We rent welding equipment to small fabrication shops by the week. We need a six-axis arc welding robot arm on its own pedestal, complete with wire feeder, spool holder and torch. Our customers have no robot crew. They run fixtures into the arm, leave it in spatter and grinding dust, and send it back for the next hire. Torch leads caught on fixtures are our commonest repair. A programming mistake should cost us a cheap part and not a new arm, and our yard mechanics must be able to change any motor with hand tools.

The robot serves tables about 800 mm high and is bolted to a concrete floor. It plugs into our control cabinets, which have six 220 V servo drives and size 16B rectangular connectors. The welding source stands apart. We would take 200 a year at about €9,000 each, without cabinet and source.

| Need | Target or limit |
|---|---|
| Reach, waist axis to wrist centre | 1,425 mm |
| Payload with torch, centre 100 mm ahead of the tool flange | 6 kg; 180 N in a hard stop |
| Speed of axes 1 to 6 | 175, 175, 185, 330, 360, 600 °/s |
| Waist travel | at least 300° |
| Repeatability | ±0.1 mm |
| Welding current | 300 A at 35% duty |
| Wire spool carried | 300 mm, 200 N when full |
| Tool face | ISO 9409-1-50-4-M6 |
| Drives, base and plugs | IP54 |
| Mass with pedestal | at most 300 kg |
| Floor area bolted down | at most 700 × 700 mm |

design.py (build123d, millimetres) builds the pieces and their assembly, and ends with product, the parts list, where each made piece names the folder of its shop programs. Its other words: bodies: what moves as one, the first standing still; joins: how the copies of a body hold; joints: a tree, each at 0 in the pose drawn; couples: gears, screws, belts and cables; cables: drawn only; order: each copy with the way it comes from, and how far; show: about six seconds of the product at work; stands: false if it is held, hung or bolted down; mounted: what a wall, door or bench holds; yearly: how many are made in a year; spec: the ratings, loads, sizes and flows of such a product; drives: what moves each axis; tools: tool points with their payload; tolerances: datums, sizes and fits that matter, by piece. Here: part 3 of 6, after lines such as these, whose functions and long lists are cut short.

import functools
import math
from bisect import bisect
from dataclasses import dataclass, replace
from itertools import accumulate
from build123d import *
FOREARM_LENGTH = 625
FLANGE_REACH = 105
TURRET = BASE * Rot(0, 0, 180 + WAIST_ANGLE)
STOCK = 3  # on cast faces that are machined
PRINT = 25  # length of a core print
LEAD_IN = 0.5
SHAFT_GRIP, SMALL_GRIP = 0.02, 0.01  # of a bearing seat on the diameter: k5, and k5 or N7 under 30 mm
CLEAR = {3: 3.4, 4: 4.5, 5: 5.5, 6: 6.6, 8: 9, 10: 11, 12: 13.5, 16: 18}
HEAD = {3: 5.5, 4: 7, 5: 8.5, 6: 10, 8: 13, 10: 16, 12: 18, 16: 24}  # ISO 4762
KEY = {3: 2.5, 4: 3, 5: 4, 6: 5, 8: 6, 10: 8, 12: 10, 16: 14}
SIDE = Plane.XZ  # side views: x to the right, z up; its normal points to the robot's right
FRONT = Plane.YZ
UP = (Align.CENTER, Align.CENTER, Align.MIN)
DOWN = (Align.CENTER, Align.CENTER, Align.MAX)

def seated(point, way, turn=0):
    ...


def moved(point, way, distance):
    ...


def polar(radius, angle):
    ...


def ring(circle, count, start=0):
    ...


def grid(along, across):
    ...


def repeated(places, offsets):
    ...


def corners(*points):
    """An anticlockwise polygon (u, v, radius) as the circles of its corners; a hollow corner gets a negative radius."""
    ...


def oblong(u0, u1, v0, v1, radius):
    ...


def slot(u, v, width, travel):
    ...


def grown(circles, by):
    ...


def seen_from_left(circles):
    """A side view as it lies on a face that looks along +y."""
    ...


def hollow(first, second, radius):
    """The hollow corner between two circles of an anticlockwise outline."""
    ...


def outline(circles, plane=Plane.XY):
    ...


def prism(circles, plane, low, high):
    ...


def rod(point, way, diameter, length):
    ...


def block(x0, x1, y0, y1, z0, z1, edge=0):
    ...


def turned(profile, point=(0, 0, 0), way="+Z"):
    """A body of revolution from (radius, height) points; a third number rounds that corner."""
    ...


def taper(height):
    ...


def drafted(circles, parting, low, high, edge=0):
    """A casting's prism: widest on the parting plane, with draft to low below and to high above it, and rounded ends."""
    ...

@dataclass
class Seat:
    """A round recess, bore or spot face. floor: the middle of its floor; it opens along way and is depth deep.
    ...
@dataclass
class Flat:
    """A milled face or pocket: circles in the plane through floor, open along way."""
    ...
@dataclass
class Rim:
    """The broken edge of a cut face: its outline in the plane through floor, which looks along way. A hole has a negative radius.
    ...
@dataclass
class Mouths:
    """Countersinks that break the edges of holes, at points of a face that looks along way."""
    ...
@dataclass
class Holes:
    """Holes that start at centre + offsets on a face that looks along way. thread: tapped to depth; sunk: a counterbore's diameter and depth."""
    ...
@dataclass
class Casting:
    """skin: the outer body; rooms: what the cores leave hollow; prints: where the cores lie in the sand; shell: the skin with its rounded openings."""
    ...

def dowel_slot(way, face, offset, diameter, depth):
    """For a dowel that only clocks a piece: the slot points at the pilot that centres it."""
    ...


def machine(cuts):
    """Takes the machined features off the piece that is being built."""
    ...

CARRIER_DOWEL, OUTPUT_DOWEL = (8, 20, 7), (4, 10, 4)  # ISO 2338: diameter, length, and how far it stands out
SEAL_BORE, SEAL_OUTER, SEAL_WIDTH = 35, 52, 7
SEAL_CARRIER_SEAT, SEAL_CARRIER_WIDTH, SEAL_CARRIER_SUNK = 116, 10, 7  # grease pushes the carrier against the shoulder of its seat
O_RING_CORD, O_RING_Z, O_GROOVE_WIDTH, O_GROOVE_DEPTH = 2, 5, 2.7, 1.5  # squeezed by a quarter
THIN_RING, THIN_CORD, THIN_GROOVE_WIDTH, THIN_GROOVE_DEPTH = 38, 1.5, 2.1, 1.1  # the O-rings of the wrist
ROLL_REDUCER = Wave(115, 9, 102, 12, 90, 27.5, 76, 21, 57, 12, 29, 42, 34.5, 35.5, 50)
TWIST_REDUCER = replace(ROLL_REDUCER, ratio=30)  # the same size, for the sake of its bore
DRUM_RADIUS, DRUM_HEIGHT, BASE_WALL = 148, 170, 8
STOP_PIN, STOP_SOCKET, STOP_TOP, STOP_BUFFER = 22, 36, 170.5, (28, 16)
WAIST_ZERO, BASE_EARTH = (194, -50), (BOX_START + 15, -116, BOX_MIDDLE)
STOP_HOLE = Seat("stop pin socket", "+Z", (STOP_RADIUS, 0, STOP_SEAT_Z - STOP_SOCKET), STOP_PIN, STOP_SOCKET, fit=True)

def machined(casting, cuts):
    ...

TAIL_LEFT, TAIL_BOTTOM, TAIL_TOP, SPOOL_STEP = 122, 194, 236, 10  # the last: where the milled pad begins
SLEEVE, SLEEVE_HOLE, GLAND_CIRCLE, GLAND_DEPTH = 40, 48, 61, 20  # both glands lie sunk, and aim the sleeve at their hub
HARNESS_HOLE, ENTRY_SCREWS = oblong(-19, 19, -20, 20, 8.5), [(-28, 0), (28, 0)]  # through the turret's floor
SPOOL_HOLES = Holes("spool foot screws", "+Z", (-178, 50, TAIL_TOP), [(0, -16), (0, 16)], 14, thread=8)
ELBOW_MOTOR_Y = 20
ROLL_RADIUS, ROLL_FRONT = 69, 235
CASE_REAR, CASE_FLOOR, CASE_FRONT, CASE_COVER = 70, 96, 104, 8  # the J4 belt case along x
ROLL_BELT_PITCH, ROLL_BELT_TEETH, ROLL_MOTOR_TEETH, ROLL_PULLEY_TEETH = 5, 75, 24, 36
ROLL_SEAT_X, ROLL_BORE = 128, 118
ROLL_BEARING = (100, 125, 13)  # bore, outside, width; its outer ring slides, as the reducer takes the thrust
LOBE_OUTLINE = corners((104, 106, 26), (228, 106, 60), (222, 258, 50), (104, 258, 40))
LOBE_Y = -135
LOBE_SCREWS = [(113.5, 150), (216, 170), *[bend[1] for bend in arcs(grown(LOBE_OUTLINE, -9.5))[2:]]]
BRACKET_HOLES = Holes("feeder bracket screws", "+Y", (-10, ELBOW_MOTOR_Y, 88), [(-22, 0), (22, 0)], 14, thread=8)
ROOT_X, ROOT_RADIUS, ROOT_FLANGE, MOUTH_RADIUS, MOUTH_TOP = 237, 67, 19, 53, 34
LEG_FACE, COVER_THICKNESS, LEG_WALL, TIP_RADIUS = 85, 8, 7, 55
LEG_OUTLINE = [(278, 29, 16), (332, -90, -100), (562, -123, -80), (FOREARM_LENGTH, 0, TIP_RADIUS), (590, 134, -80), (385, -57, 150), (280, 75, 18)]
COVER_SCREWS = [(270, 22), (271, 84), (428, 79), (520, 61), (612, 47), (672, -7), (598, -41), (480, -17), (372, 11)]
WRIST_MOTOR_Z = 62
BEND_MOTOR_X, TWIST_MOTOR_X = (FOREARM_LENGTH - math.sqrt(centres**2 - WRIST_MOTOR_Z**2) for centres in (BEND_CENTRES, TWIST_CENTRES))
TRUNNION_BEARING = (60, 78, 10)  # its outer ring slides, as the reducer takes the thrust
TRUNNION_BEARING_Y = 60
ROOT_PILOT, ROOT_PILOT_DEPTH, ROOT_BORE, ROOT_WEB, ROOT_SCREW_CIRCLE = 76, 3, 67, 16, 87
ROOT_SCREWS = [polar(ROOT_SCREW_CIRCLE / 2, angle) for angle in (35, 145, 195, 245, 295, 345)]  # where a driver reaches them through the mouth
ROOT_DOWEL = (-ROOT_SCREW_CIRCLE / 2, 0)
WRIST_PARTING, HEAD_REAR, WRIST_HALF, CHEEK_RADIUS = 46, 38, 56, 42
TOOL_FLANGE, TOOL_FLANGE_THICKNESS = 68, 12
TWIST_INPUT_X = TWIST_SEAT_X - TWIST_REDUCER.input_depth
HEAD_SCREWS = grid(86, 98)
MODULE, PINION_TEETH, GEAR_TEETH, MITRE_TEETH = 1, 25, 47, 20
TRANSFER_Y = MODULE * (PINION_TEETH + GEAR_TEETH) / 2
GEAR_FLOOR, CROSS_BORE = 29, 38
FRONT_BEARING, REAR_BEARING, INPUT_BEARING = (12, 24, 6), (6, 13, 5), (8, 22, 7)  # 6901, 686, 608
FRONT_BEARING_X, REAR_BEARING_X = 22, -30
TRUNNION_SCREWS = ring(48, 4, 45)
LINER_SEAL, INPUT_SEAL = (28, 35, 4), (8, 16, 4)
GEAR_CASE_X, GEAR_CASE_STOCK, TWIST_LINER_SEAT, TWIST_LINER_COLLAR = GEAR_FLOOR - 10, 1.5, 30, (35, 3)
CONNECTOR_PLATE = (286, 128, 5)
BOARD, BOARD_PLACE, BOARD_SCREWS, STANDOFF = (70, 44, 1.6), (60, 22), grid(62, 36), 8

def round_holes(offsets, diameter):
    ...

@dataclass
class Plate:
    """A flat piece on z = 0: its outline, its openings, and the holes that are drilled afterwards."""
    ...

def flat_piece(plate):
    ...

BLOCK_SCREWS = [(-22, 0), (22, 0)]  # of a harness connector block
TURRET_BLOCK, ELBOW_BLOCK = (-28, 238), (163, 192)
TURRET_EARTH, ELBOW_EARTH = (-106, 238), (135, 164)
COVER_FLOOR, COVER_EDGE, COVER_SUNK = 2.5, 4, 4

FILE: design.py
COVER_POCKET = [(BEND_MOTOR_X, WRIST_MOTOR_Z, 22), (FOREARM_LENGTH, 0, 24), (TWIST_MOTOR_X, WRIST_MOTOR_Z, 22)]


@dataclass
class Cover:
    """A milled cover with a rounded outer edge, which lies with its inner face on z = 0."""
    circles: list
    thickness: float
    edge: float
    cuts: list


def milled_cover(cover):
    with BuildPart() as piece:
        extrude(outline(cover.circles), cover.thickness)
        fillet(piece.faces().sort_by(Axis.Z)[-1].edges(), cover.edge)
        machine(cover.cuts)
    return piece.part


def leg_cover(side):
    """The right (-1) or the left (1) one."""
    flip = (lambda circles: circles) if side < 0 else seen_from_left
    screws = Holes("cover screws", "+Z", (0, 0, COVER_THICKNESS), [(x, -side * z) for x, z in COVER_SCREWS], COVER_THICKNESS, diameter=CLEAR[4], through=True, sunk=(8, COVER_SUNK))
    return Cover(flip(LEG_OUTLINE), COVER_THICKNESS, COVER_EDGE, [
        Flat("belt room", "-Z", (0, 0, COVER_THICKNESS - COVER_FLOOR), seen_from_left(flip(COVER_POCKET)), COVER_THICKNESS - COVER_FLOOR),
        screws, Mouths(screws.name, "+Z", screws.points, screws.sunk[0]), Rim("inner edge", "-Z", (0, 0, 0), seen_from_left(flip(LEG_OUTLINE)))])


def make_right_leg_cover():
    return milled_cover(leg_cover(-1))


def make_left_leg_cover():
    return milled_cover(leg_cover(1))


# The elbow's cover is a deep cast shell with its seam on z = 0. The sleeve enters by its spout, which looks at the J3 axis.
ELBOW_COVER_HEIGHT, ELBOW_COVER_WALL, ELBOW_COVER_RIM, ELBOW_COVER_EDGE = 48, 6, 4, 6
ELBOW_COVER_TOP = corners((120, 128, 18), (210, 128, 40), (207, 226, 28), (120, 226, 22))
ELBOW_COVER_ROOM = ELBOW_COVER_HEIGHT - ELBOW_COVER_WALL
SPOUT_MOUTH, SPOUT_WAY = (125, 80, 36), (*polar(polar(1, 10)[0], 225), polar(1, 10)[1])
SPOUT, SPOUT_BORE = [(-STOCK, 36), (45, 33), (100, 16)], (38, 72)  # radii at depths behind the mouth; the diameter and depth of the way for the lines
ELBOW_COVER_HOLES = Holes("cover screws", "+Z", (0, 0, ELBOW_COVER_HEIGHT), LOBE_SCREWS, ELBOW_COVER_HEIGHT, diameter=CLEAR[4], through=True, sunk=(8, ELBOW_COVER_HEIGHT - 9))
ELBOW_BLOCK_HOLES = Holes("block and earth screws", "+Z", (0, 0, ELBOW_COVER_HEIGHT), [*repeated([ELBOW_BLOCK], BLOCK_SCREWS), ELBOW_EARTH], ELBOW_COVER_WALL + 2, diameter=CLEAR[4], through=True, sunk=(8, 4))
SPOUT_HOLES = Holes("gland screws", SPOUT_WAY, SPOUT_MOUTH, ring(GLAND_CIRCLE, 2), 9, thread=4)
ELBOW_COVER_CUTS = [
    Flat("seam", "-Z", (0, 0, 0), oblong(85, 240, -270, -38, 11), STOCK + 1),
    Flat("floor", "-Z", (0, 0, ELBOW_COVER_ROOM), seen_from_left(grown(ELBOW_COVER_TOP, -5)), STOCK),
    ELBOW_COVER_HOLES, ELBOW_BLOCK_HOLES,
    Seat("spout face", SPOUT_WAY, SPOUT_MOUTH, 118, STOCK + 7),
    Seat("gland hole", SPOUT_WAY, moved(SPOUT_MOUTH, SPOUT_WAY, -GLAND_DEPTH - 2), SLEEVE_HOLE, GLAND_DEPTH + 2),
    Seat("way for the lines", SPOUT_WAY, moved(SPOUT_MOUTH, SPOUT_WAY, -SPOUT_BORE[1]), SPOUT_BORE[0], SPOUT_BORE[1] - GLAND_DEPTH), SPOUT_HOLES,
]


def tapered(*levels, edge=0):
    """A solid through outlines (circles, plane), with the edge of its last face rounded."""
    solid = Solid.make_loft([outline(circles, plane).outer_wire() for circles, plane in levels], ruled=True)
    return solid.fillet(edge, solid.faces().sort_by(Axis.Z)[-1].edges()) if edge else solid


@functools.cache
def elbow_cover_casting():
    seam, parting, level = grown(LOBE_OUTLINE, -taper(LOBE_Y)), Plane.XY.offset(-STOCK), Plane.XY.offset
    mouth = Plane(SPOUT_MOUTH, Vector(0, 0, 1).cross(Vector(SPOUT_WAY)), SPOUT_WAY)
    room = tapered((grown(seam, -ELBOW_COVER_WALL), level(-STOCK - 1)), (grown(ELBOW_COVER_TOP, -2), level(ELBOW_COVER_ROOM - 2)), edge=2)
    with BuildPart() as skin:
        add(tapered(*[([(0, 0, radius), (-radius - 5, -50, 1), (radius + 5, -50, 1)], mouth.offset(-depth)) for depth, radius in SPOUT]))
        split(bisect_by=parting)
        add(tapered((grown(seam, 0.3), parting), (seam, level(ELBOW_COVER_RIM)), (ELBOW_COVER_TOP, level(ELBOW_COVER_HEIGHT)), edge=ELBOW_COVER_EDGE))
    room -= [drafted([(x, z, 8)], level(ELBOW_COVER_HEIGHT), -ELBOW_COVER_HEIGHT - 5, 0) for x, z in LOBE_SCREWS]
    return Casting(skin.part.solid(), [room], [drafted(grown(seam, -3), parting, -PRINT, 0)])


def make_elbow_cover():
    return machined(elbow_cover_casting(), ELBOW_COVER_CUTS)


WRIST_COVER_HEIGHT, WRIST_COVER_STEP, WRIST_COVER_WALL, WRIST_COVER_EDGE = 20, 16, 2, 2
COVER_RING, COVER_NOSE = (0, 0, TWIST_REDUCER.outer / 2), (0, 0, 49)
COVER_LUGS = [(y, z, 6.5) for y, z in HEAD_SCREWS]
WRIST_COVER_OUTLINE = [circle for lug in COVER_LUGS for circle in (hollow(COVER_RING, lug, 8), lug, hollow(lug, COVER_RING, 8), COVER_RING)]
WRIST_COVER_HOLES = Holes("cover screws", "+Z", (0, 0, WRIST_COVER_STEP), HEAD_SCREWS, WRIST_COVER_STEP, diameter=CLEAR[4], through=True, sunk=(8, 4))
WRIST_COVER = Cover(WRIST_COVER_OUTLINE, WRIST_COVER_STEP, WRIST_COVER_EDGE, [  # it stands on its four lugs, and keeps spatter from the reducer's screws and seal
    Seat("flange room", "-Z", (0, 0, TWIST_REDUCER.flange + 0.3), TWIST_REDUCER.outer + 1, TWIST_REDUCER.flange + 0.3),
    Seat("screw room", "-Z", (0, 0, WRIST_COVER_STEP - WRIST_COVER_WALL), TWIST_REDUCER.outer - 2 * WRIST_COVER_WALL, WRIST_COVER_STEP - WRIST_COVER_WALL),
    Seat("reducer room", "-Z", (0, 0, WRIST_COVER_HEIGHT - 1.5), TWIST_REDUCER.body + 1, WRIST_COVER_HEIGHT - 1.5),
    Seat("flange way", "-Z", (0, 0, WRIST_COVER_HEIGHT + 1), TWIST_REDUCER.output + 6, WRIST_COVER_HEIGHT + 1), WRIST_COVER_HOLES])


def make_wrist_cover():
    with BuildPart() as cover:
        for circles, height in ((WRIST_COVER.circles, WRIST_COVER_STEP), ([COVER_NOSE], WRIST_COVER_HEIGHT)):
            extrude(outline(circles), height)
            fillet(cover.faces().sort_by(Axis.Z)[-1].edges(), WRIST_COVER_EDGE)
        machine(WRIST_COVER.cuts)
    return cover.part


# ---------------------------------------------------------------- Turned pieces
@dataclass
class Round:
    """A turned piece along z. outside and inside: steps of (diameter, z at which the step ends), from z = 0 upward. flare: the radius of the bore's mouth at z = 0."""
    outside: list
    inside: list = ()
    cuts: tuple = ()
    chamfer: float = 0.4
    flare: float = 0

    @property
    def length(self):
        return self.outside[-1][1]

    def wall(self, steps, sense):
        """Radius and z along one side, with each outer corner chamfered. sense: 1 outside, -1 inside."""
        points, start, c = [], 0, self.chamfer
        for before, (diameter, end), after in zip([None, *steps], steps, [*steps[1:], None]):
            radius = diameter / 2
            proud = [other is None or sense * (diameter - other[0]) > 2 * c for other in (before, after)]
            points += [(radius - sense * c, start), (radius, start + c)] if proud[0] and radius else [(radius, start)]
            points += [(radius, end - c), (radius - sense * c, end)] if proud[1] and radius else [(radius, end)]
            start = end
        return [(steps[0][0] / 2, 0), *points[2:]] if self.flare and sense < 0 else points

    @property
    def profile(self):
        return self.wall(self.outside, 1) + self.wall(self.inside or [(0, self.length)], -1)[::-1]


def round_piece(piece):
    with BuildPart() as part:
        with BuildSketch(Plane.XZ) as half:
            Polygon(*piece.profile, align=None)
            if piece.flare:
                fillet(half.vertices().sort_by_distance(piece.profile[-1])[0], piece.flare)
        revolve(axis=Axis.Z)
        machine(piece.cuts)
    return part.part


def through(name, face, depth, offsets, size, sunk=0):
    return Holes(name, "+Z", (0, 0, face), offsets, depth, diameter=CLEAR[size], through=True, sunk=(HEAD[size] + 0.5, sunk) if sunk else (0, 0))


PRESS, PLAY = 0.08, 0.04  # on the diameter
RING_PRESS = 0.13  # of an aluminium ring on steel, which stays tight when the drive is warm
CARRIER_RING = SEAL_CARRIER_SEAT - 2 * O_GROOVE_DEPTH
SEAL_CARRIER = Round([(CARRIER_RING, O_GROOVE_WIDTH), (SEAL_CARRIER_SEAT + PRESS, SEAL_CARRIER_WIDTH)], [(SEAL_OUTER, SEAL_WIDTH + 0.5), (SEAL_OUTER - 6, SEAL_CARRIER_WIDTH)])  # the seal comes out on the motor's side

STOP = Round([(STOP_PIN + 0.04, STOP_TOP - STOP_HOLE.floor[2])], chamfer=1)

ROLL_OUTPUT_X, ROLL_INPUT_X = ROLL_SEAT_X + ROLL_REDUCER.output_height, ROLL_SEAT_X - ROLL_REDUCER.input_depth
FLANGE_LIP = 2  # the pilot that centres a piece on a strain wave unit's output
ROLL_SHAFT_X = ROLL_OUTPUT_X - FLANGE_LIP
ROLL_SHAFT_LENGTH, ROLL_WEB, ROLL_SHAFT_FLANGE, ROLL_SHAFT_BORE, LINER_SEAT = ROOT_X - ROLL_SHAFT_X, 8, 16, 70, 31
LINER_COLLAR, COLLAR_DIAMETER, COLLAR_ROOM = 2, 40, 2.2  # the liner's collar is trapped between shaft and reducer
ROLL_OUTPUT_HOLES = through("J4 output screws", FLANGE_LIP + ROLL_WEB, ROLL_WEB, ROLL_REDUCER.output_holes, 4)
ROLL_SHAFT_HOLES = Holes("forearm screws", "+Z", (0, 0, ROLL_SHAFT_LENGTH), ROOT_SCREWS, ROLL_SHAFT_FLANGE, thread=6, through=True)
# The liner is the torch cable's alone. The four wrist leads roll in a U round the outside of the shaft, between a ring on the reducer and one on the shaft;
# a clip holds them on the shaft, and they pass through its window into the forearm
ROLL_TUBE, LOOP_RING, RING_SEAT = ROLL_REDUCER.output + 4, (ROLL_BORE - 1.5, 4), ROLL_REDUCER.output + 6
LOOP_REAR, LOOP_FRONT = ROLL_OUTPUT_X, ROOT_X - ROLL_SHAFT_FLANGE - LOOP_RING[1]  # the faces that the two runs lie on
ROLL_CLIP_X, ROLL_CLIP_SEAT, LEAD_WINDOW_X, LEAD_WINDOW = 193, ROLL_TUBE / 2 - 1, 208, (38, 14)
ROLL_CLIP_HOLE = Holes("clip screw", "-Y", (0, -ROLL_CLIP_SEAT, ROLL_CLIP_X - ROLL_SHAFT_X), [(0, 0)], ROLL_CLIP_SEAT - ROLL_SHAFT_BORE / 2 + 0.5, thread=6, through=True)

RING_COLLAR = ROLL_REDUCER.body + 6  # thin, so that it spares the reducer's bearing
REAR_RING = Round([(RING_COLLAR, LOOP_RING[1]), (LOOP_RING[0], LOOP_RING[1] + 3)], [(ROLL_REDUCER.body - RING_PRESS, LOOP_RING[1]), (ROLL_TUBE + 1, LOOP_RING[1] + 3)])
FRONT_RING = Round([LOOP_RING], [(RING_SEAT, LOOP_RING[1])])
ROLL_SHAFT = Round([(ROLL_TUBE, LOOP_FRONT - ROLL_SHAFT_X), (RING_SEAT + RING_PRESS, ROLL_SHAFT_LENGTH - ROLL_SHAFT_FLANGE), (ROLL_BEARING[0] + SHAFT_GRIP, ROLL_FRONT - ROLL_SHAFT_X), (ROLL_BEARING[0] + 7, ROLL_SHAFT_LENGTH), (ROOT_PILOT - PLAY, ROLL_SHAFT_LENGTH + ROOT_PILOT_DEPTH)],
                   [(ROLL_REDUCER.output, FLANGE_LIP), (COLLAR_DIAMETER + 1, FLANGE_LIP + COLLAR_ROOM), (LINER_SEAT, FLANGE_LIP + ROLL_WEB), (ROLL_SHAFT_BORE, ROLL_SHAFT_LENGTH + ROOT_PILOT_DEPTH)],
                   [ROLL_OUTPUT_HOLES, dowel_slot("-Z", (0, 0, FLANGE_LIP), ROLL_REDUCER.dowel, OUTPUT_DOWEL[0], OUTPUT_DOWEL[2] + 1), ROLL_SHAFT_HOLES,
                    Holes("dowel", "+Z", ROLL_SHAFT_HOLES.centre, [ROOT_DOWEL], OUTPUT_DOWEL[1] - OUTPUT_DOWEL[2], diameter=OUTPUT_DOWEL[0], reamed=True),
                    Flat("clip seat", "-Y", ROLL_CLIP_HOLE.centre, oblong(-16, 16, -9, LOOP_FRONT - ROLL_CLIP_X - 1, 4.5), 2), ROLL_CLIP_HOLE,
                    Flat("lead window", "-X", (-28, 0, LEAD_WINDOW_X - ROLL_SHAFT_X), slot(0, 0, LEAD_WINDOW[1], LEAD_WINDOW[0] - LEAD_WINDOW[1]), ROLL_TUBE / 2 - 27)])
ROLL_LINER_X = CASE_REAR - CASE_COVER
COLLAR_END = ROLL_OUTPUT_X + COLLAR_ROOM - ROLL_LINER_X
ROLL_LINER = Round([(ROLL_REDUCER.bore - 1, COLLAR_END - LINER_COLLAR), (COLLAR_DIAMETER, COLLAR_END), (LINER_SEAT + PRESS, COLLAR_END + ROLL_WEB)], [(ROLL_REDUCER.bore - 4, COLLAR_END + ROLL_WEB)], chamfer=0.3)

ROLL_BELT_X, BELT_WIDTH, ROLL_PULLEY_FACE, PILOT = 79, 9, 12, 3
ROLL_PULLEY_X = ROLL_BELT_X - ROLL_PULLEY_FACE / 2
BELT_FORM = {3: (0.38, 1.2, 1.9, 0.8), 5: (0.57, 2.1, 3.1, 1.2)}  # HTD pitch: pitch line to land, tooth depth, tooth width, pitch line to back
ROLL_PULLEY_OUTER = ROLL_BELT_PITCH * ROLL_PULLEY_TEETH / math.pi - 2 * BELT_FORM[ROLL_BELT_PITCH][0]
GROOVE_WIDTH, GROOVE_DEPTH = 3.2, 2.2
ROLL_PULLEY_HOLES = through("J4 input screws", ROLL_INPUT_X - ROLL_PULLEY_X, ROLL_INPUT_X - ROLL_PULLEY_X - 5, ROLL_REDUCER.input_holes, 3)
ROLL_PULLEY = Round([(ROLL_PULLEY_OUTER, ROLL_PULLEY_FACE), (49, ROLL_INPUT_X + PILOT - ROLL_PULLEY_X)],
                    [(43, 5), (ROLL_REDUCER.bore + 0.5, ROLL_INPUT_X - ROLL_PULLEY_X), (ROLL_REDUCER.input, ROLL_INPUT_X + PILOT - ROLL_PULLEY_X)], [ROLL_PULLEY_HOLES], chamfer=0.3)

MITRE_BACK, MITRE_TOE, MITRE_HUB, MITRE_SCREW = 21, 7.5, 16, 16.5  # from the apex: the hub's end, the toe and the set screw
WRIST_PULLEY_Y, WRIST_PULLEY_HUB, PULLEY_WIDTH = 70, 6, 13
DRIVEN_PULLEY_Y = WRIST_PULLEY_Y + WRIST_PULLEY_HUB
WRIST_BELT_Y, WRIST_SHAFT_END = DRIVEN_PULLEY_Y + PULLEY_WIDTH / 2, DRIVEN_PULLEY_Y + PULLEY_WIDTH - 1

TRUNNION_PILOT, TRUNNION_BOSS = 5, 36
TRUNNION_COLLAR = 2  # the J5 bearing is shut in between it and the shoulder in the leg
TRUNNION_PILOT_Y = WRIST_HALF - TRUNNION_PILOT
TRUNNION_FACE, TRUNNION_LENGTH = TRUNNION_BEARING_Y + TRUNNION_BEARING[2] + TRUNNION_COLLAR - TRUNNION_PILOT_Y, DRIVEN_PULLEY_Y - TRUNNION_PILOT_Y
INPUT_BEARING_Y = (TRANSFER_Y + MITRE_BACK, DRIVEN_PULLEY_Y - INPUT_BEARING[2])  # shut in by the mitre gear, the shoulder between them and the pulley
TRUNNION_SCREW_HOLES = through("wrist screws", TRUNNION_FACE, TRUNNION_FACE - TRUNNION_PILOT, TRUNNION_SCREWS, 4, sunk=5 + TRUNNION_COLLAR)
INPUT_SEAL_Y = INPUT_BEARING_Y[0] + INPUT_BEARING[2]  # between the bearings: the inner one runs in the grease, the outer one is sealed for life
TRUNNION = Round([(CROSS_BORE - PLAY, TRUNNION_PILOT), (TRUNNION_BEARING[0] + SHAFT_GRIP, TRUNNION_FACE - TRUNNION_COLLAR), (TRUNNION_BEARING[0] + 3, TRUNNION_FACE), (TRUNNION_BOSS, TRUNNION_LENGTH)],
                 [(24, INPUT_BEARING_Y[0] - TRUNNION_PILOT_Y), (INPUT_BEARING[1] + SMALL_GRIP, INPUT_SEAL_Y - TRUNNION_PILOT_Y), (INPUT_SEAL[1], INPUT_SEAL_Y + INPUT_SEAL[2] - TRUNNION_PILOT_Y),
                  (INPUT_SEAL[1] - 2, INPUT_BEARING_Y[1] - TRUNNION_PILOT_Y), (INPUT_BEARING[1] + SMALL_GRIP, TRUNNION_LENGTH)], [TRUNNION_SCREW_HOLES], chamfer=0.3)
SHAFT_FLAT = 3.5  # from the axis of an 8 mm shaft


def shaft_flat(z0, z1):
    """The flat for a set screw, on the +x side of a shaft along z."""
    return Flat("set screw flat", "+X", (SHAFT_FLAT, 0, 0), oblong(-9, 9, z0, z1, 2.6), 1)


INPUT_SHAFT_Y = TRANSFER_Y + MITRE_TOE
INPUT_SHAFT = Round([(INPUT_BEARING[0] + side * SMALL_GRIP, y - INPUT_SHAFT_Y) for side, y in ((-1, INPUT_BEARING_Y[0]), (1, DRIVEN_PULLEY_Y), (-1, WRIST_SHAFT_END))],
                    cuts=[shaft_flat(z - 3, z + 3) for z in (MITRE_SCREW - MITRE_TOE, WRIST_BELT_Y - INPUT_SHAFT_Y)])

GEAR_X, GEAR_FACE, BACKLASH = GEAR_FLOOR + 1.5, 9, 0.06
TRANSFER_X, END_WASHER = REAR_BEARING_X + 0.2, (3.2, 8, 1)
SHIM = (6, 8, 0.3)  # chosen so that the shaft has 0.02 to 0.05 of end float
TRANSFER_SHAFT = Round([(REAR_BEARING[0], REAR_BEARING_X + REAR_BEARING[2] + SHIM[2] - TRANSFER_X), (INPUT_BEARING[0], MITRE_BACK - TRANSFER_X), (FRONT_BEARING[0] + SMALL_GRIP, FRONT_BEARING_X + FRONT_BEARING[2] - TRANSFER_X),
                        (FRONT_BEARING[0] + 3, GEAR_X - TRANSFER_X), (MODULE * (PINION_TEETH + 2), GEAR_X + GEAR_FACE - TRANSFER_X)],
                       cuts=[shaft_flat(MITRE_SCREW - 3 - TRANSFER_X, MITRE_SCREW + 3 - TRANSFER_X), Holes("end screw", "-Z", (0, 0, 0), [(0, 0)], 8.5, thread=3)], chamfer=0.3)
TWIST_GEAR_HOLES = through("J6 input screws", TWIST_INPUT_X - GEAR_X, TWIST_INPUT_X - GEAR_X, TWIST_REDUCER.input_holes, 3)
TWIST_GEAR = Round([(MODULE * (GEAR_TEETH + 2), GEAR_FACE)], [(TWIST_REDUCER.bore + 0.5, TWIST_INPUT_X - GEAR_X), (TWIST_REDUCER.input, GEAR_FACE)], [TWIST_GEAR_HOLES], chamfer=0.3)

TOOL_SCREWS, TOOL_RECESS, TOOL_PILOT, TOOL_DOWEL = ring(50, 4, 45), 31.5, 6, (25, 0)  # ISO 9409-1-50-4-M6, centred by its recess
TOOL_PIN = 6.03  # glass-epoxy, pressed in
TOOL_FACE, FLANGE_RIM = TOOL_FLANGE_THICKNESS + FLANGE_LIP, 5
TOOL_SPIGOT = (63, 5)  # the outside that a tool may centre on, and its length; the heads of the J6 output screws lie behind it
LINER_SEAL_Z = FLANGE_LIP + THIN_GROOVE_DEPTH
TWIST_OUTPUT_HOLES = through("J6 output screws", TOOL_FACE, TOOL_FLANGE_THICKNESS, [hole for k, hole in enumerate(TWIST_REDUCER.output_holes) if k % 3 != 1], 4, sunk=TOOL_SPIGOT[1] + 4)  # none beside a tool screw
FLANGE = Round([(TWIST_REDUCER.output + 4, FLANGE_RIM), (TOOL_FLANGE, TOOL_FACE - TOOL_SPIGOT[1]), (TOOL_SPIGOT[0], TOOL_FACE)],
               [(TWIST_REDUCER.output, FLANGE_LIP), (THIN_RING + 2 * THIN_CORD, LINER_SEAL_Z), (LINER_SEAL[1], LINER_SEAL_Z + LINER_SEAL[2]), (TOOL_RECESS, TOOL_FACE)], [
    TWIST_OUTPUT_HOLES, Holes("tool screws", "+Z", (0, 0, TOOL_FACE), TOOL_SCREWS, TOOL_FLANGE_THICKNESS, thread=6, through=True),
    Holes("dowel", "+Z", (0, 0, TOOL_FACE), [TOOL_DOWEL], TOOL_FLANGE_THICKNESS, diameter=6, through=True, reamed=True),
    dowel_slot("-Z", (0, 0, FLANGE_LIP), TWIST_REDUCER.dowel, OUTPUT_DOWEL[0], OUTPUT_DOWEL[2] + 1)])
# A steel tube that stands still in the wrist body. The torch cable bends over its flared mouth; its far end is hardened and ground for the seal in the tool flange
TORCH_WAY, LINER_PRESS, TWIST_LINER_X = 25, 0.07, GEAR_CASE_X - TWIST_LINER_COLLAR[1]
TWIST_LINER_LENGTH = FLANGE_REACH - TOOL_PILOT - 0.5 - TWIST_LINER_X
TWIST_LINER = Round([TWIST_LINER_COLLAR, (TWIST_LINER_SEAT + LINER_PRESS, GEAR_FLOOR - 3 - TWIST_LINER_X), (LINER_SEAL[0], TWIST_LINER_LENGTH)], [(TORCH_WAY, TWIST_LINER_LENGTH)], chamfer=0.5, flare=4)
# With a sleeve on each screw, a washer under the clamp plate and a glass-epoxy dowel, it keeps welding current out of the wrist; its neck lines the torch mount's bore.
INSULATION, MOUNT_DISC, MOUNT_BORE = 6, 8, TORCH_WAY + 6
INSULATOR = Round([(TOOL_RECESS - PLAY, TOOL_PILOT), (TOOL_FLANGE, TOOL_PILOT + INSULATION), (MOUNT_BORE - PLAY, TOOL_PILOT + INSULATION + MOUNT_DISC - 0.2)], [(TORCH_WAY, TOOL_PILOT + INSULATION + MOUNT_DISC - 0.2)],
                  [through("screws and dowel", TOOL_PILOT + INSULATION, INSULATION, [*TOOL_SCREWS, TOOL_DOWEL], 6)])


def involute_gaps(teeth, module, turn=0):
    """The gaps of a spur gear with a 20 degree pressure angle; a tooth stands on +x."""
    pitch = module * teeth / 2
    base, root, tip = pitch * math.cos(math.radians(20)), pitch - 1.25 * module, pitch + 1.3 * module

    def roll(radius):
        angle = math.acos(min(base / radius, 1))
        return math.tan(angle) - angle

    start = max(base, root + 0.25 * module)
    radii = [start + (tip - start) * (k / 5) ** 1.5 for k in range(6)]
    flank = [polar(r, math.degrees((math.pi * module / 2 + BACKLASH) / (2 * pitch) + roll(r) - roll(pitch))) for r in radii]
    other, foot = [(u, -v) for u, v in flank], (root, flank[0][1] - 0.25 * module)
    gap = Face(Wire([Edge.make_line(foot, flank[0]), Edge.make_spline([Vector(p) for p in flank]), Edge.make_line(flank[-1], other[-1]),
                     Edge.make_spline([Vector(p) for p in other[::-1]]), Edge.make_line(other[0], (foot[0], -foot[1])), Edge.make_line((foot[0], -foot[1]), foot)]))
    return [gap.rotate(Axis.Z, turn + 360 * (k + 0.5) / teeth) for k in range(int(teeth))]


def toothed(piece, gaps, low, high):
    with BuildPart() as gear:
        add(round_piece(piece))
        add([Solid.extrude(gap.moved(Pos(0, 0, low)), (0, 0, high - low)) for gap in gaps], mode=Mode.SUBTRACT)
    return gear.part


def grooves(outer, teeth, width, depth):
    groove = outline([(outer / 2 + width, 0, width / 2), (outer / 2 - depth + width / 2, 0, width / 2)])
    return [groove.rotate(Axis.Z, 360 * k / teeth) for k in range(teeth)]


def make_seal_carrier():
    return round_piece(SEAL_CARRIER)


def make_stop_pin():
    return round_piece(STOP)


def make_roll_shaft():
    return round_piece(ROLL_SHAFT)


def make_rear_loop_ring():
    return round_piece(REAR_RING)


def make_front_loop_ring():
    return round_piece(FRONT_RING)


def make_roll_liner():
    return round_piece(ROLL_LINER)


def make_roll_pulley():
    return toothed(ROLL_PULLEY, grooves(ROLL_PULLEY_OUTER, ROLL_PULLEY_TEETH, GROOVE_WIDTH, GROOVE_DEPTH), 0, ROLL_PULLEY_FACE)


def make_trunnion():
    return round_piece(TRUNNION)


def make_input_shaft():
    return round_piece(INPUT_SHAFT)


def make_transfer_shaft():
    return toothed(TRANSFER_SHAFT, involute_gaps(PINION_TEETH, MODULE, 180 / PINION_TEETH), TRANSFER_SHAFT.length - GEAR_FACE, TRANSFER_SHAFT.length)  # a tooth stands on -x, toward the J6 gear


def make_twist_gear():
    return toothed(TWIST_GEAR, involute_gaps(GEAR_TEETH, MODULE), 0, GEAR_FACE)


def make_tool_flange():
    return round_piece(FLANGE)


def make_twist_liner():
    return round_piece(TWIST_LINER)


def make_insulating_flange():
    return round_piece(INSULATOR)


# ---------------------------------------------------------------- Torch mount
MOUNT_FACE = INSULATION + MOUNT_DISC
BUSH, BUSH_HOLE = (6.2, 8, 9.5), 8.2  # the insulating sleeve on each screw: bore, outside, length
BRIDGE_WIDTH, BRIDGE_BOTTOM, BRIDGE_TOP, BRIDGE_ROOT, CLAMP_TOP = 20, 18, 31, 1.6, 34
CLAMP_START, CLAMP_END, CLAMP_WIDTH, CLAMP_BORE, CLAMP_GAP, CAP_DEPTH = 78, 120, 56, 34, 1, 23  # along x from the flange
CLAMP_MIDDLE = (CLAMP_START + CLAMP_END) / 2
CLAMP_SCREWS = grid(26, 45)
CLAMP_OUTLINE = corners((-CLAMP_WIDTH / 2, CLAMP_GAP / 2, 1), (CLAMP_WIDTH / 2, CLAMP_GAP / 2, 1), (CLAMP_WIDTH / 2, 20, 3), (15, CLAMP_TOP, 3), (-15, CLAMP_TOP, 3), (-CLAMP_WIDTH / 2, 20, 3))
MOUNT_HOLES = Holes("flange screws", "-X", (INSULATION, 0, 0), TOOL_SCREWS, MOUNT_DISC, diameter=BUSH_HOLE, through=True)
CLAMP_HOLES = Holes("clamp screws", "-Z", (CLAMP_MIDDLE, 0, CLAMP_GAP / 2), CLAMP_SCREWS, 9, thread=5)
MOUNT_CUTS = [MOUNT_HOLES, CLAMP_HOLES, dowel_slot("-X", MOUNT_HOLES.centre, TOOL_DOWEL, TOOL_PIN, MOUNT_DISC + 0.5),
              Holes("key ways", "+X", (CLAMP_END, 0, 0), TOOL_SCREWS[:2], CLAMP_END - CLAMP_START, diameter=7, through=True)]


def make_torch_mount():
    with BuildPart() as mount:
        add(rod(MOUNT_HOLES.centre, "+X", TOOL_FLANGE, MOUNT_DISC))
        with BuildSketch(Plane.XY.offset(BRIDGE_BOTTOM)):
            with Locations(((MOUNT_FACE + CLAMP_START) / 2, 0)):
                Rectangle(CLAMP_START - MOUNT_FACE, BRIDGE_WIDTH + 2 * BRIDGE_ROOT)
                with Locations((0, BRIDGE_WIDTH), (0, -BRIDGE_WIDTH)):
                    RectangleRounded(CLAMP_START - MOUNT_FACE, BRIDGE_WIDTH, BRIDGE_ROOT, mode=Mode.SUBTRACT)
        extrude(amount=BRIDGE_TOP - BRIDGE_BOTTOM)
        add(prism(CLAMP_OUTLINE, FRONT, CLAMP_START, CLAMP_END))
        add([rod(MOUNT_HOLES.centre, "+X", MOUNT_BORE, MOUNT_DISC), rod((CLAMP_START, 0, 0), "+X", CLAMP_BORE, CLAMP_END - CLAMP_START)], mode=Mode.SUBTRACT)
        machine(MOUNT_CUTS)
    return mount.part


def horseshoe(radius, gap, tip=2):
    """A disc with a slot, twice gap wide, from its middle to +v."""
    height = math.sqrt((radius - tip + 0.02) ** 2 - (gap + tip) ** 2)
    return [(0, 0, radius), (gap + tip, height, tip), (0, 0, -gap), (-gap - tip, height, tip)]


# The mount's four screws are tightened to 3 N m, 2.5 kN each; the steel plate spreads that on the laminate at under 15 MPa. Both pass the bridge
MOUNT_WASHER = Plate(horseshoe(TOOL_FLANGE / 2, 12), 2, [], [Holes("sleeves", "+Z", (0, 0, 2), TOOL_SCREWS, 2, diameter=BUSH_HOLE, through=True)])
MOUNT_PLATE = Plate(horseshoe(TOOL_FLANGE / 2 - 1.5, 12.5), 3, round_holes(TOOL_SCREWS, CLEAR[6]))


def make_insulating_washer():
    return flat_piece(MOUNT_WASHER)


def make_clamp_plate():
    return flat_piece(MOUNT_PLATE)


CAP_OUTLINE = corners((-CLAMP_WIDTH / 2, -CAP_DEPTH, 3), (CLAMP_WIDTH / 2, -CAP_DEPTH, 3), (CLAMP_WIDTH / 2, -CLAMP_GAP / 2, 1), (-CLAMP_WIDTH / 2, -CLAMP_GAP / 2, 1))
CAP_HOLES = Holes("clamp screws", "-Z", (CLAMP_MIDDLE, 0, -CAP_DEPTH), CLAMP_SCREWS, CAP_DEPTH, diameter=CLEAR[5], through=True)


def make_torch_cap():
    with BuildPart() as cap:
        add(prism(CAP_OUTLINE, FRONT, CLAMP_START, CLAMP_END))
        add(rod((CLAMP_START, 0, 0), "+X", CLAMP_BORE, CLAMP_END - CLAMP_START), mode=Mode.SUBTRACT)
        machine([CAP_HOLES])
    return cap.part


# A bent sheet under the cap, held by the cap's screws; the shock sensor's wires run in its channel
GUARD_SHEET, GUARD_X = 3, (46, 176)
GUARD_OUTLINE = corners((-15, -45, 6), (15, -45, 6), (15, -CAP_DEPTH - GUARD_SHEET, 3), (CLAMP_WIDTH / 2, -CAP_DEPTH - GUARD_SHEET, 1), (CLAMP_WIDTH / 2, -CAP_DEPTH, 1), (12, -CAP_DEPTH, 6),
                        (12, -42, 3), (-12, -42, 3), (-12, -CAP_DEPTH, 6), (-CLAMP_WIDTH / 2, -CAP_DEPTH, 1), (-CLAMP_WIDTH / 2, -CAP_DEPTH - GUARD_SHEET, 1), (-15, -CAP_DEPTH - GUARD_SHEET, 3))
GUARD_HOLES = Holes("clamp screws", "-Z", (CLAMP_MIDDLE, 0, -CAP_DEPTH - GUARD_SHEET), CLAMP_SCREWS, GUARD_SHEET, diameter=CLEAR[5], through=True)


def make_torch_guard():
    with BuildPart() as guard:
        add(prism(GUARD_OUTLINE, FRONT, *GUARD_X))
        machine([GUARD_HOLES])
    return guard.part


# ---------------------------------------------------------------- Feeder bracket and spool holder
BRACKET_THICKNESS, BRACKET_BEND = 5, 5
BRACKET_X, BRACKET_BOTTOM, SHELF_Z, SHELF_Y = (-140, 28), 76, 122, 96
FEEDER_SCREWS = repeated([(-86, 62)], grid(80, 30))


def make_feeder_bracket():
    inner, outer = BRACKET_BEND, BRACKET_BEND + BRACKET_THICKNESS
    with BuildPart() as bracket:
        with BuildSketch(FRONT.offset(BRACKET_X[0])) as section_:
            Polygon((ELBOW_MOTOR_Y, BRACKET_BOTTOM), (ELBOW_MOTOR_Y + BRACKET_THICKNESS, BRACKET_BOTTOM), (ELBOW_MOTOR_Y + BRACKET_THICKNESS, SHELF_Z - BRACKET_THICKNESS),
                    (SHELF_Y, SHELF_Z - BRACKET_THICKNESS), (SHELF_Y, SHELF_Z), (ELBOW_MOTOR_Y, SHELF_Z), align=None)
            fillet(section_.vertices().sort_by_distance((ELBOW_MOTOR_Y, SHELF_Z))[0], outer)
            fillet(section_.vertices().sort_by_distance((ELBOW_MOTOR_Y + BRACKET_THICKNESS, SHELF_Z - BRACKET_THICKNESS))[0], inner)
        extrude(amount=BRACKET_X[1] - BRACKET_X[0])
        add([rod(point, "+Y", CLEAR[8], BRACKET_THICKNESS) for point in BRACKET_HOLES.points], mode=Mode.SUBTRACT)
        add([rod((x, y, SHELF_Z), "-Z", CLEAR[6], BRACKET_THICKNESS) for x, y in FEEDER_SCREWS], mode=Mode.SUBTRACT)
    return bracket.part


POST_SECTION, POST_WALL, POST_LEAN, POST_LENGTH = (50, 25), 2.5, 10, 236
SPOOL_BUSH = Round([(18, POST_SECTION[1])], [(CLEAR[10], POST_SECTION[1])])  # welded through the post, so that the nut of the spool's hub doesn't dent it
SPINDLE_HOLE = Holes("spool spindle", "+Y", (0, POST_SECTION[1] / 2, 190), [(0, 0)], POST_SECTION[1], diameter=SPOOL_BUSH.outside[0][0], through=True)
POST_FOOT = (-204, 98)
SPOOL_FOOT = Plate(oblong(-238, -146, 18, 132, 6), 6, [*round_holes([point[:2] for point in SPOOL_HOLES.points], CLEAR[8]), *round_holes([(-WAIST_ZERO[0], -WAIST_ZERO[1])], 10)])
GUIDE_HEIGHT, GUIDE_WIDTH, GUIDE_THICKNESS, GUIDE_BEND = 116, 25, 6, 6  # on the post
GUIDE_REACH, GUIDE_ARM, GUIDE_DROP, GUIDE_EYE = 192, 118, 26, 12
GUIDE_LENGTH, GUIDE_KNEE = GUIDE_REACH + POST_SECTION[0] - 8, 12
GUIDE_EYE_AT = (-GUIDE_LENGTH, GUIDE_ARM - GUIDE_WIDTH / 2, 3 - GUIDE_DROP)
SPOOL_POST = Pos(*POST_FOOT, TAIL_TOP + SPOOL_FOOT.thickness) * Rot(0, -POST_LEAN, 0)
SPINDLE = TURRET * SPOOL_POST * seated(SPINDLE_HOLE.centre, "+Y")
GUIDE = SPOOL_POST * Pos(POST_SECTION[0] / 2 - 8, -POST_SECTION[1] / 2, GUIDE_HEIGHT) * Rot(0, POST_LEAN, 0)


def make_spool_foot():
    return flat_piece(SPOOL_FOOT)


def make_spool_bush():
    return round_piece(SPOOL_BUSH)


def make_spool_post():
    with BuildPart() as post:
        with BuildSketch(Plane.XY.offset(-10)):
            RectangleRounded(*POST_SECTION, 2 * POST_WALL)
            offset(amount=-POST_WALL, mode=Mode.SUBTRACT)
        extrude(amount=POST_LENGTH + 10)
        split(bisect_by=Plane(Rot(0, POST_LEAN, 0)))
        machine([SPINDLE_HOLE])
    return post.part


def make_guide_arm():
    """A flat bar that runs back from the post and is bent to the left; the conduit ends in its eye."""
    reach, half = GUIDE_LENGTH, GUIDE_WIDTH / 2
    with BuildPart() as arm:
        with BuildSketch(Plane.XY.offset(half)) as plan:
            Polygon((0, 0), (-reach + GUIDE_THICKNESS, 0), (-reach + GUIDE_THICKNESS, GUIDE_ARM), (-reach, GUIDE_ARM), (-reach, -GUIDE_THICKNESS), (0, -GUIDE_THICKNESS), align=None)
            fillet(plan.vertices().sort_by_distance((-reach, -GUIDE_THICKNESS))[0], GUIDE_BEND + GUIDE_THICKNESS)
            fillet(plan.vertices().sort_by_distance((-reach + GUIDE_THICKNESS, 0))[0], GUIDE_BEND)
        extrude(amount=-GUIDE_WIDTH - GUIDE_DROP)
        with BuildSketch(FRONT):
            Polygon((-GUIDE_THICKNESS, -half), (GUIDE_KNEE, -half), (GUIDE_ARM, -half - GUIDE_DROP), (GUIDE_ARM, half - GUIDE_DROP), (GUIDE_KNEE, half), (-GUIDE_THICKNESS, half), align=None)
        extrude(amount=-reach, mode=Mode.INTERSECT)
        add(rod(GUIDE_EYE_AT, "+X", GUIDE_EYE, GUIDE_THICKNESS), mode=Mode.SUBTRACT)
    return arm.part


# ---------------------------------------------------------------- Bought: fasteners, bearings and seals
@functools.cache
def make_cap_screw(size, length):  # ISO 4762
    with BuildPart() as screw:
        Cylinder(HEAD[size] / 2, size, align=UP)
        chamfer(screw.edges().sort_by(Axis.Z)[-1], size / 10)
        Cylinder(size / 2, length, align=DOWN)
        with BuildSketch(Plane.XY.offset(size)):
            RegularPolygon(KEY[size] / 2, 6, major_radius=False)
        extrude(amount=-0.55 * size, mode=Mode.SUBTRACT)
    return screw.part


def hexagon(across, low, high):
    return Solid.extrude(Face(Wire.make_polygon([(*polar(across / math.sqrt(3), 60 * k), low) for k in range(6)])), (0, 0, high - low))


def make_nut(size, across, height):
    with BuildPart() as nut:
        add(hexagon(across, 0, height))
        Hole(size / 2)
    return nut.part


def make_ring(bore, outer, width):
    with BuildPart() as washer:
        Cylinder(outer / 2, width, align=UP)
        Hole(bore / 2)
    return washer.part


ANCHOR_STUD = 50  # above the floor


def make_pin(diameter, length):
    with BuildPart() as stud:
        Cylinder(diameter / 2, length, align=UP)
        chamfer(stud.edges().sort_by(Axis.Z)[-1], diameter / 10)
    return stud.part


def make_standoff():
    with BuildPart() as standoff:
        add(hexagon(5.5, 0, STANDOFF))
        Cylinder(1.5, CONNECTOR_PLATE[2], align=DOWN)
        add(rod((0, 0, STANDOFF), "-Z", 3, 6), mode=Mode.SUBTRACT)
    return standoff.part


def make_grease_nipple():  # DIN 71412 A
    with BuildPart() as nipple:
        add(turned([(0, -5.5), (3, -5.5), (3, 0), (2.2, 0), (2.2, 6), (3.25, 7.5), (2, 10), (0, 10)]))
        add(hexagon(7, 0, 3))
    return nipple.part


HOSE_FITTING, GREASE_HOSE = 18, 6


def make_hose_fitting():
    with BuildPart() as fitting:
        add(turned([(0, -5), (3, -5), (3, 0), (5.5, 0), (5.5, HOSE_FITTING, 1), (0, HOSE_FITTING)]))
        add(hexagon(12, 0, 6))
        Hole(1.6)
    return fitting.part


def raceway(bore, outer, width, gap=0):
    """The inner ring's outside with its groove, or what runs gap away from it."""
    shoulder, depth = bore / 2 + 0.15 * (outer - bore) + gap, 0.05 * (outer - bore)
    return [(shoulder, 0.3 * width + gap), (shoulder - depth, 0.4 * width + gap), (shoulder - depth, 0.6 * width - gap), (shoulder, 0.7 * width - gap)]


def make_inner_ring(bore, outer, width):
    groove = raceway(bore, outer, width)
    return turned([(bore / 2, 0), (groove[0][0], 0), *groove, (groove[0][0], width), (bore / 2, width)])


def make_outer_ring(bore, outer, width):
    """With its balls and seals, which stand back from the faces."""
    balls, lip = raceway(bore, outer, width, 0.05), outer / 2 - 0.15 * (outer - bore)
    return turned([(balls[0][0], 0.3), (lip, 0.3), (lip, 0), (outer / 2, 0), (outer / 2, width), (lip, width), (lip, width - 0.3), (balls[0][0], width - 0.3), *balls[::-1]])


def make_shaft_seal(bore, outer, width):
    """Its open side, on z = 0, faces the grease."""
    lip, depth = bore / 2, (outer - bore) / 2
    shares = [(1, 0), (1, 1), (0.12, 1), (0.12, 0.4), (0, 0.3), (0.12, 0.15), (0.3, 0.15), (0.3, 0.7), (0.75, 0.7), (0.75, 0)]
    return turned([(lip + across * depth, along * width) for across, along in shares])


END_CAP = 4


def make_end_cap(bore):
    return turned([(0, 0), (bore / 2, 0), (bore / 2, END_CAP), (bore / 2 - 2, END_CAP), (bore / 2 - 2, 2), (0, 2)])


GLAND_FLANGE = 5


def make_sleeve_gland():
    """A flange with a bell mouth, and behind it a collar that is drawn tight on the sleeve before it goes into its hole."""
    with BuildPart() as gland:
        screws_, middle, collar = ring(GLAND_CIRCLE, 2), (0, 0, SLEEVE_HOLE / 2 + 3), SLEEVE_HOLE / 2 - 0.25
        extrude(outline([(*screws_[0], 6), middle, (*screws_[1], 6), middle]), GLAND_FLANGE)
        add(turned([(0, -GLAND_DEPTH), (collar, -GLAND_DEPTH, 1), (collar, 0), (0, 0)]))
        Hole(SLEEVE / 2)
        fillet(gland.faces().sort_by(Axis.Z)[-1].inner_wires()[0].edges(), GLAND_FLANGE)
        with Locations(*screws_):
            Hole(CLEAR[4] / 2)
    return gland.part


# The harness is made of thin torsion-rated robot lines. In the waist they lie in three layers of four, the thickest outermost in the U
WELD_LINE, POWER_LINE, SIGNAL_LINE, GAS_LINE = 9, 8.5, 7.5, 8
WAIST_LAYERS = [[WELD_LINE] * 4, [POWER_LINE] * 4, [SIGNAL_LINE] * 3 + [GAS_LINE]]
LANE, ENTRY_PITCH = 9.4, 11  # side by side, and from layer to layer in the cable entry
ENTRY, ENTRY_THREAD = (68, 48, 17), 11


def entry_place(layer, lane):
    return ENTRY_PITCH * (1 - layer), LANE * (1.5 - lane)


def make_cable_entry():
    """A split frame, whose halves are screwed together on a rubber insert that grips each line."""
    with BuildPart() as frame:
        with BuildSketch():
            RectangleRounded(*ENTRY[:2], 8)
            for layer, lines in enumerate(WAIST_LAYERS):
                for lane, diameter in enumerate(lines):
                    with Locations(entry_place(layer, lane)):
                        Circle(diameter / 2, mode=Mode.SUBTRACT)
        extrude(amount=ENTRY[2])
        add([rod((u, v, 0), "+Z", 4, ENTRY_THREAD) for u, v in ENTRY_SCREWS], mode=Mode.SUBTRACT)
    return frame.part


SADDLE, SADDLE_FLOOR, TIE_PLACES, TIE_WIDTH, TIE_THICKNESS, TUNNEL_ROOF = (34, 12, 4.5), 1.5, (-10, 10), 4.8, 1.2, 3
SLEEVE_RISE = SADDLE[2] + SLEEVE / 2


def make_tie_saddle():
    """The sleeve lies on it along x."""
    with BuildPart() as saddle:
        Box(*SADDLE, align=UP)
        with Locations(*[(x, 0, TUNNEL_ROOF) for x in TIE_PLACES]):
            Box(TIE_WIDTH + 0.4, SADDLE[1], 2, align=DOWN, mode=Mode.SUBTRACT)
        with Locations((0, 0, SADDLE[2])):
            CounterBoreHole(CLEAR[3] / 2, HEAD[3] / 2 + 0.25, SADDLE[2] - SADDLE_FLOOR)
    return saddle.part


def make_cable_tie():
    """Drawn tight through the saddle and round the sleeve."""
    loop = [(-SADDLE[1] / 2, TUNNEL_ROOF + 0.5, 0.5), (SADDLE[1] / 2, TUNNEL_ROOF + 0.5, 0.5), (0, SLEEVE_RISE, SLEEVE / 2)]
    with BuildPart() as tie:
        with BuildSketch(FRONT):
            add(outline(grown(loop, TIE_THICKNESS)))
            add(outline(loop), mode=Mode.SUBTRACT)
        extrude(amount=TIE_WIDTH / 2, both=True)
    return tie.part


FELT = (2 * DRUM_RADIUS - 21, 2 * DRUM_RADIUS - 11, 2.5)  # in the 2 mm between drum and skirt
HARNESS_CLIP, LEAD_CLIP, ROLL_CLIP, CLIP_WALL, CLIP_TAB, CLIP_WIDTH = 38, 20, 10, 2.5, 2, 15  # DIN 3016


def clip_centre(bundle):
    return bundle / 2 + 10, 0, bundle / 2 + CLIP_WALL


def make_clip(bundle):
    """A rubber-lined clip with its screw at the origin; the cables run along y."""
    x, _, z = clip_centre(bundle)
    with BuildPart() as clip:
        with BuildSketch(SIDE):
            with Locations((-CLIP_WIDTH / 2, 0)):
                Rectangle(x + CLIP_WIDTH / 2, CLIP_TAB, align=Align.MIN)
            with Locations((x, z)):
                Circle(z - 0.1)
                Circle(bundle / 2, mode=Mode.SUBTRACT)
        extrude(amount=CLIP_WIDTH / 2, both=True)
        Hole(CLEAR[6] / 2)
    return clip.part


# ---------------------------------------------------------------- Bought: servo motors
AIR_GAP, RUNNING_GAP, NAMEPLATE = 0.5, 0.3, 0.5
SOCKET_DIAMETER, SOCKET_HEIGHT, SOCKET_THREAD = 26, 20, 10
DRAW_SCREW = 6
DRAW_SEAL = (6.7, 10, 1)  # under the draw screw's head, which takes 8 N m: it keeps the grease out of the input gear's bore and the motor


def servo_inside(motor):
    """The stator's diameter, and where along z the stator begins, the brake begins and the brake ends."""
    notch = HEAD[motor.screw] / 2 + motor.square / 80
    front = motor.flange + motor.square / 8
    return round(motor.circle - 2 * math.sqrt(2) * notch - motor.square / 18), -front, -front - motor.stack - motor.square / 7, -motor.body + motor.flange / 2


def servo_sockets(motor):
    """The mouths of the power and the encoder socket. The smallest motor has flying leads, which leave it toward the rear."""
    if motor.square < 50:
        return [(motor.square / 2 - 4, 0, -motor.body - 4), (0, 0, -motor.length - 1)]
    height = SOCKET_HEIGHT if motor.square > 100 else 3.5
    return [(motor.square / 2 + height, 0, motor.square / 6 - motor.body), (motor.square / 2 + height, 0, -(motor.body + motor.length) / 2)]


@functools.cache
def make_servo_case(motor):
    half, notch, cap = motor.square / 2, HEAD[motor.screw] / 2 + motor.square / 80, motor.square * 0.3
    stator, _, _, back = servo_inside(motor)
    big, shield = motor.square > 100, motor.square / 3
    with BuildPart() as case:
        with BuildSketch(Plane.XY.offset(-motor.flange)):
            Rectangle(motor.square, motor.square)
            with PolarLocations(motor.circle / 2 + half - notch * math.sqrt(2), 4, 45):
                Rectangle(half * math.sqrt(2), half * math.sqrt(2), rotation=45, mode=Mode.SUBTRACT)
        extrude(amount=motor.flange - motor.body)
        with BuildSketch(Plane.XY.offset(-motor.flange - 4)):  # ribs along the stator
            with PolarLocations(half, 4):
                with GridLocations(1, motor.square / 5, 1, 3):
                    Rectangle(motor.square / 30, motor.square / 7)
        extrude(amount=shield + motor.flange + 4 - motor.body, mode=Mode.SUBTRACT)
        with BuildSketch():
            Rectangle(motor.square, motor.square)
            Circle(motor.circle / 2 + notch * 1.3, mode=Mode.INTERSECT)
            with Locations(*motor.holes):
                Circle(CLEAR[motor.screw] / 2, mode=Mode.SUBTRACT)
        extrude(amount=-motor.flange)
        Cylinder(motor.spigot / 2, motor.spigot_height, align=UP)
        chamfer(case.edges().sort_by(Axis.Z)[-1], motor.spigot_height / 6)
        add(turned([(0, -motor.body), (0, -motor.length), (cap, -motor.length, cap / 10), (cap, -motor.body)]))
        if motor.square > 50:
            add([rod((u, v, -motor.body), "-Z", motor.square / 16, motor.square / 40) for u, v in ring(0.83 * motor.square, 4, 45)])  # the end shield's screws
            add(prism(oblong(-cap / 4, cap / 4, -0.6 * cap, 0.6 * cap, 2), Plane.XY, -motor.length - NAMEPLATE, -motor.length))
            add(block(-half - NAMEPLATE, -half, -0.6 * cap, 0.6 * cap, shield / 4 - motor.body, 3 * shield / 4 - motor.body))
        for x, y, z in servo_sockets(motor):
            add(rod((x, y, z), "+Z", 7, 4) if motor.square < 50 else rod((x, y, z), "-X", SOCKET_DIAMETER if big else 10, x - cap + 6))
            if big:
                add(block(cap - 8, x - SOCKET_HEIGHT + 5, -17, 17, z - 17, z + 17))
        shaft = motor.shaft / 2 + RUNNING_GAP
        add(turned([(0, 10), (shaft, 10), (shaft, -motor.flange), (stator / 2, -motor.flange), (stator / 2, back), (shaft, back), (shaft, -motor.body),
                    (cap - 3, -motor.body), (cap - 3, 3 - motor.length), (0, 3 - motor.length)]), mode=Mode.SUBTRACT)
    return case.part


@functools.cache
def make_servo_stator(motor):
    """The stack, with the ends of its windings."""
    outer, front, _, _ = servo_inside(motor)
    bore, back, head = motor.rotor / 2 + AIR_GAP, front - motor.stack, motor.square / 10
    return turned([(bore, front), (bore + 1, front), (bore + 1, front + head, 1), (outer / 2 - 2, front + head, 1), (outer / 2 - 2, front), (outer / 2, front),
                   (outer / 2, back), (outer / 2 - 2, back), (outer / 2 - 2, back - head, 1), (bore + 1, back - head, 1), (bore + 1, back), (bore, back)])


@functools.cache
def make_servo_rotor(motor):
    _, front, _, _ = servo_inside(motor)
    with BuildPart() as rotor:
        add(rod((0, 0, motor.shaft_length), "-Z", motor.shaft, motor.shaft_length + (motor.body + motor.length) / 2))
        chamfer(rotor.edges().sort_by(Axis.Z)[-1], LEAD_IN)
        add(rod((0, 0, front), "-Z", motor.rotor, motor.stack))
        if motor.key:
            width, height, length = motor.key
            add(block(0, motor.shaft / 2 + height, -width / 2, width / 2, motor.shaft_length - length - 2, motor.shaft_length - 2))
        else:
            add(block(motor.shaft / 2 - 0.5, motor.shaft, -9, 9, 5, motor.shaft_length), mode=Mode.SUBTRACT)
        if motor.square > 100:
            add(rod((0, 0, motor.shaft_length), "-Z", DRAW_SCREW, 16), mode=Mode.SUBTRACT)
    return rotor.part


@functools.cache
def make_servo_brake(motor):
    outer, _, front, back = servo_inside(motor)
    bore, plate = motor.shaft / 2 + RUNNING_GAP, (front - back) / 5
    return turned([(bore, front), (outer / 2 - 2, front), (outer / 2 - 2, front - plate), (outer / 3, front - plate), (outer / 3, front - 2 * plate), (outer / 2, front - 2 * plate), (outer / 2, back), (bore, back)])


@functools.cache
def make_servo_encoder(motor):
    bore, outer, end = motor.shaft / 2 + RUNNING_GAP, motor.square * 0.3 - 3, -(motor.body + motor.length) / 2 - 1
    return turned([(bore, -motor.body), (outer, -motor.body), (outer, -motor.body - 3), (0.7 * outer, -motor.body - 3), (0.7 * outer, end - 3), (0, end - 3), (0, end), (bore, end)])

PLUG_KNEE, PLUG_OUTLET = 34, 42
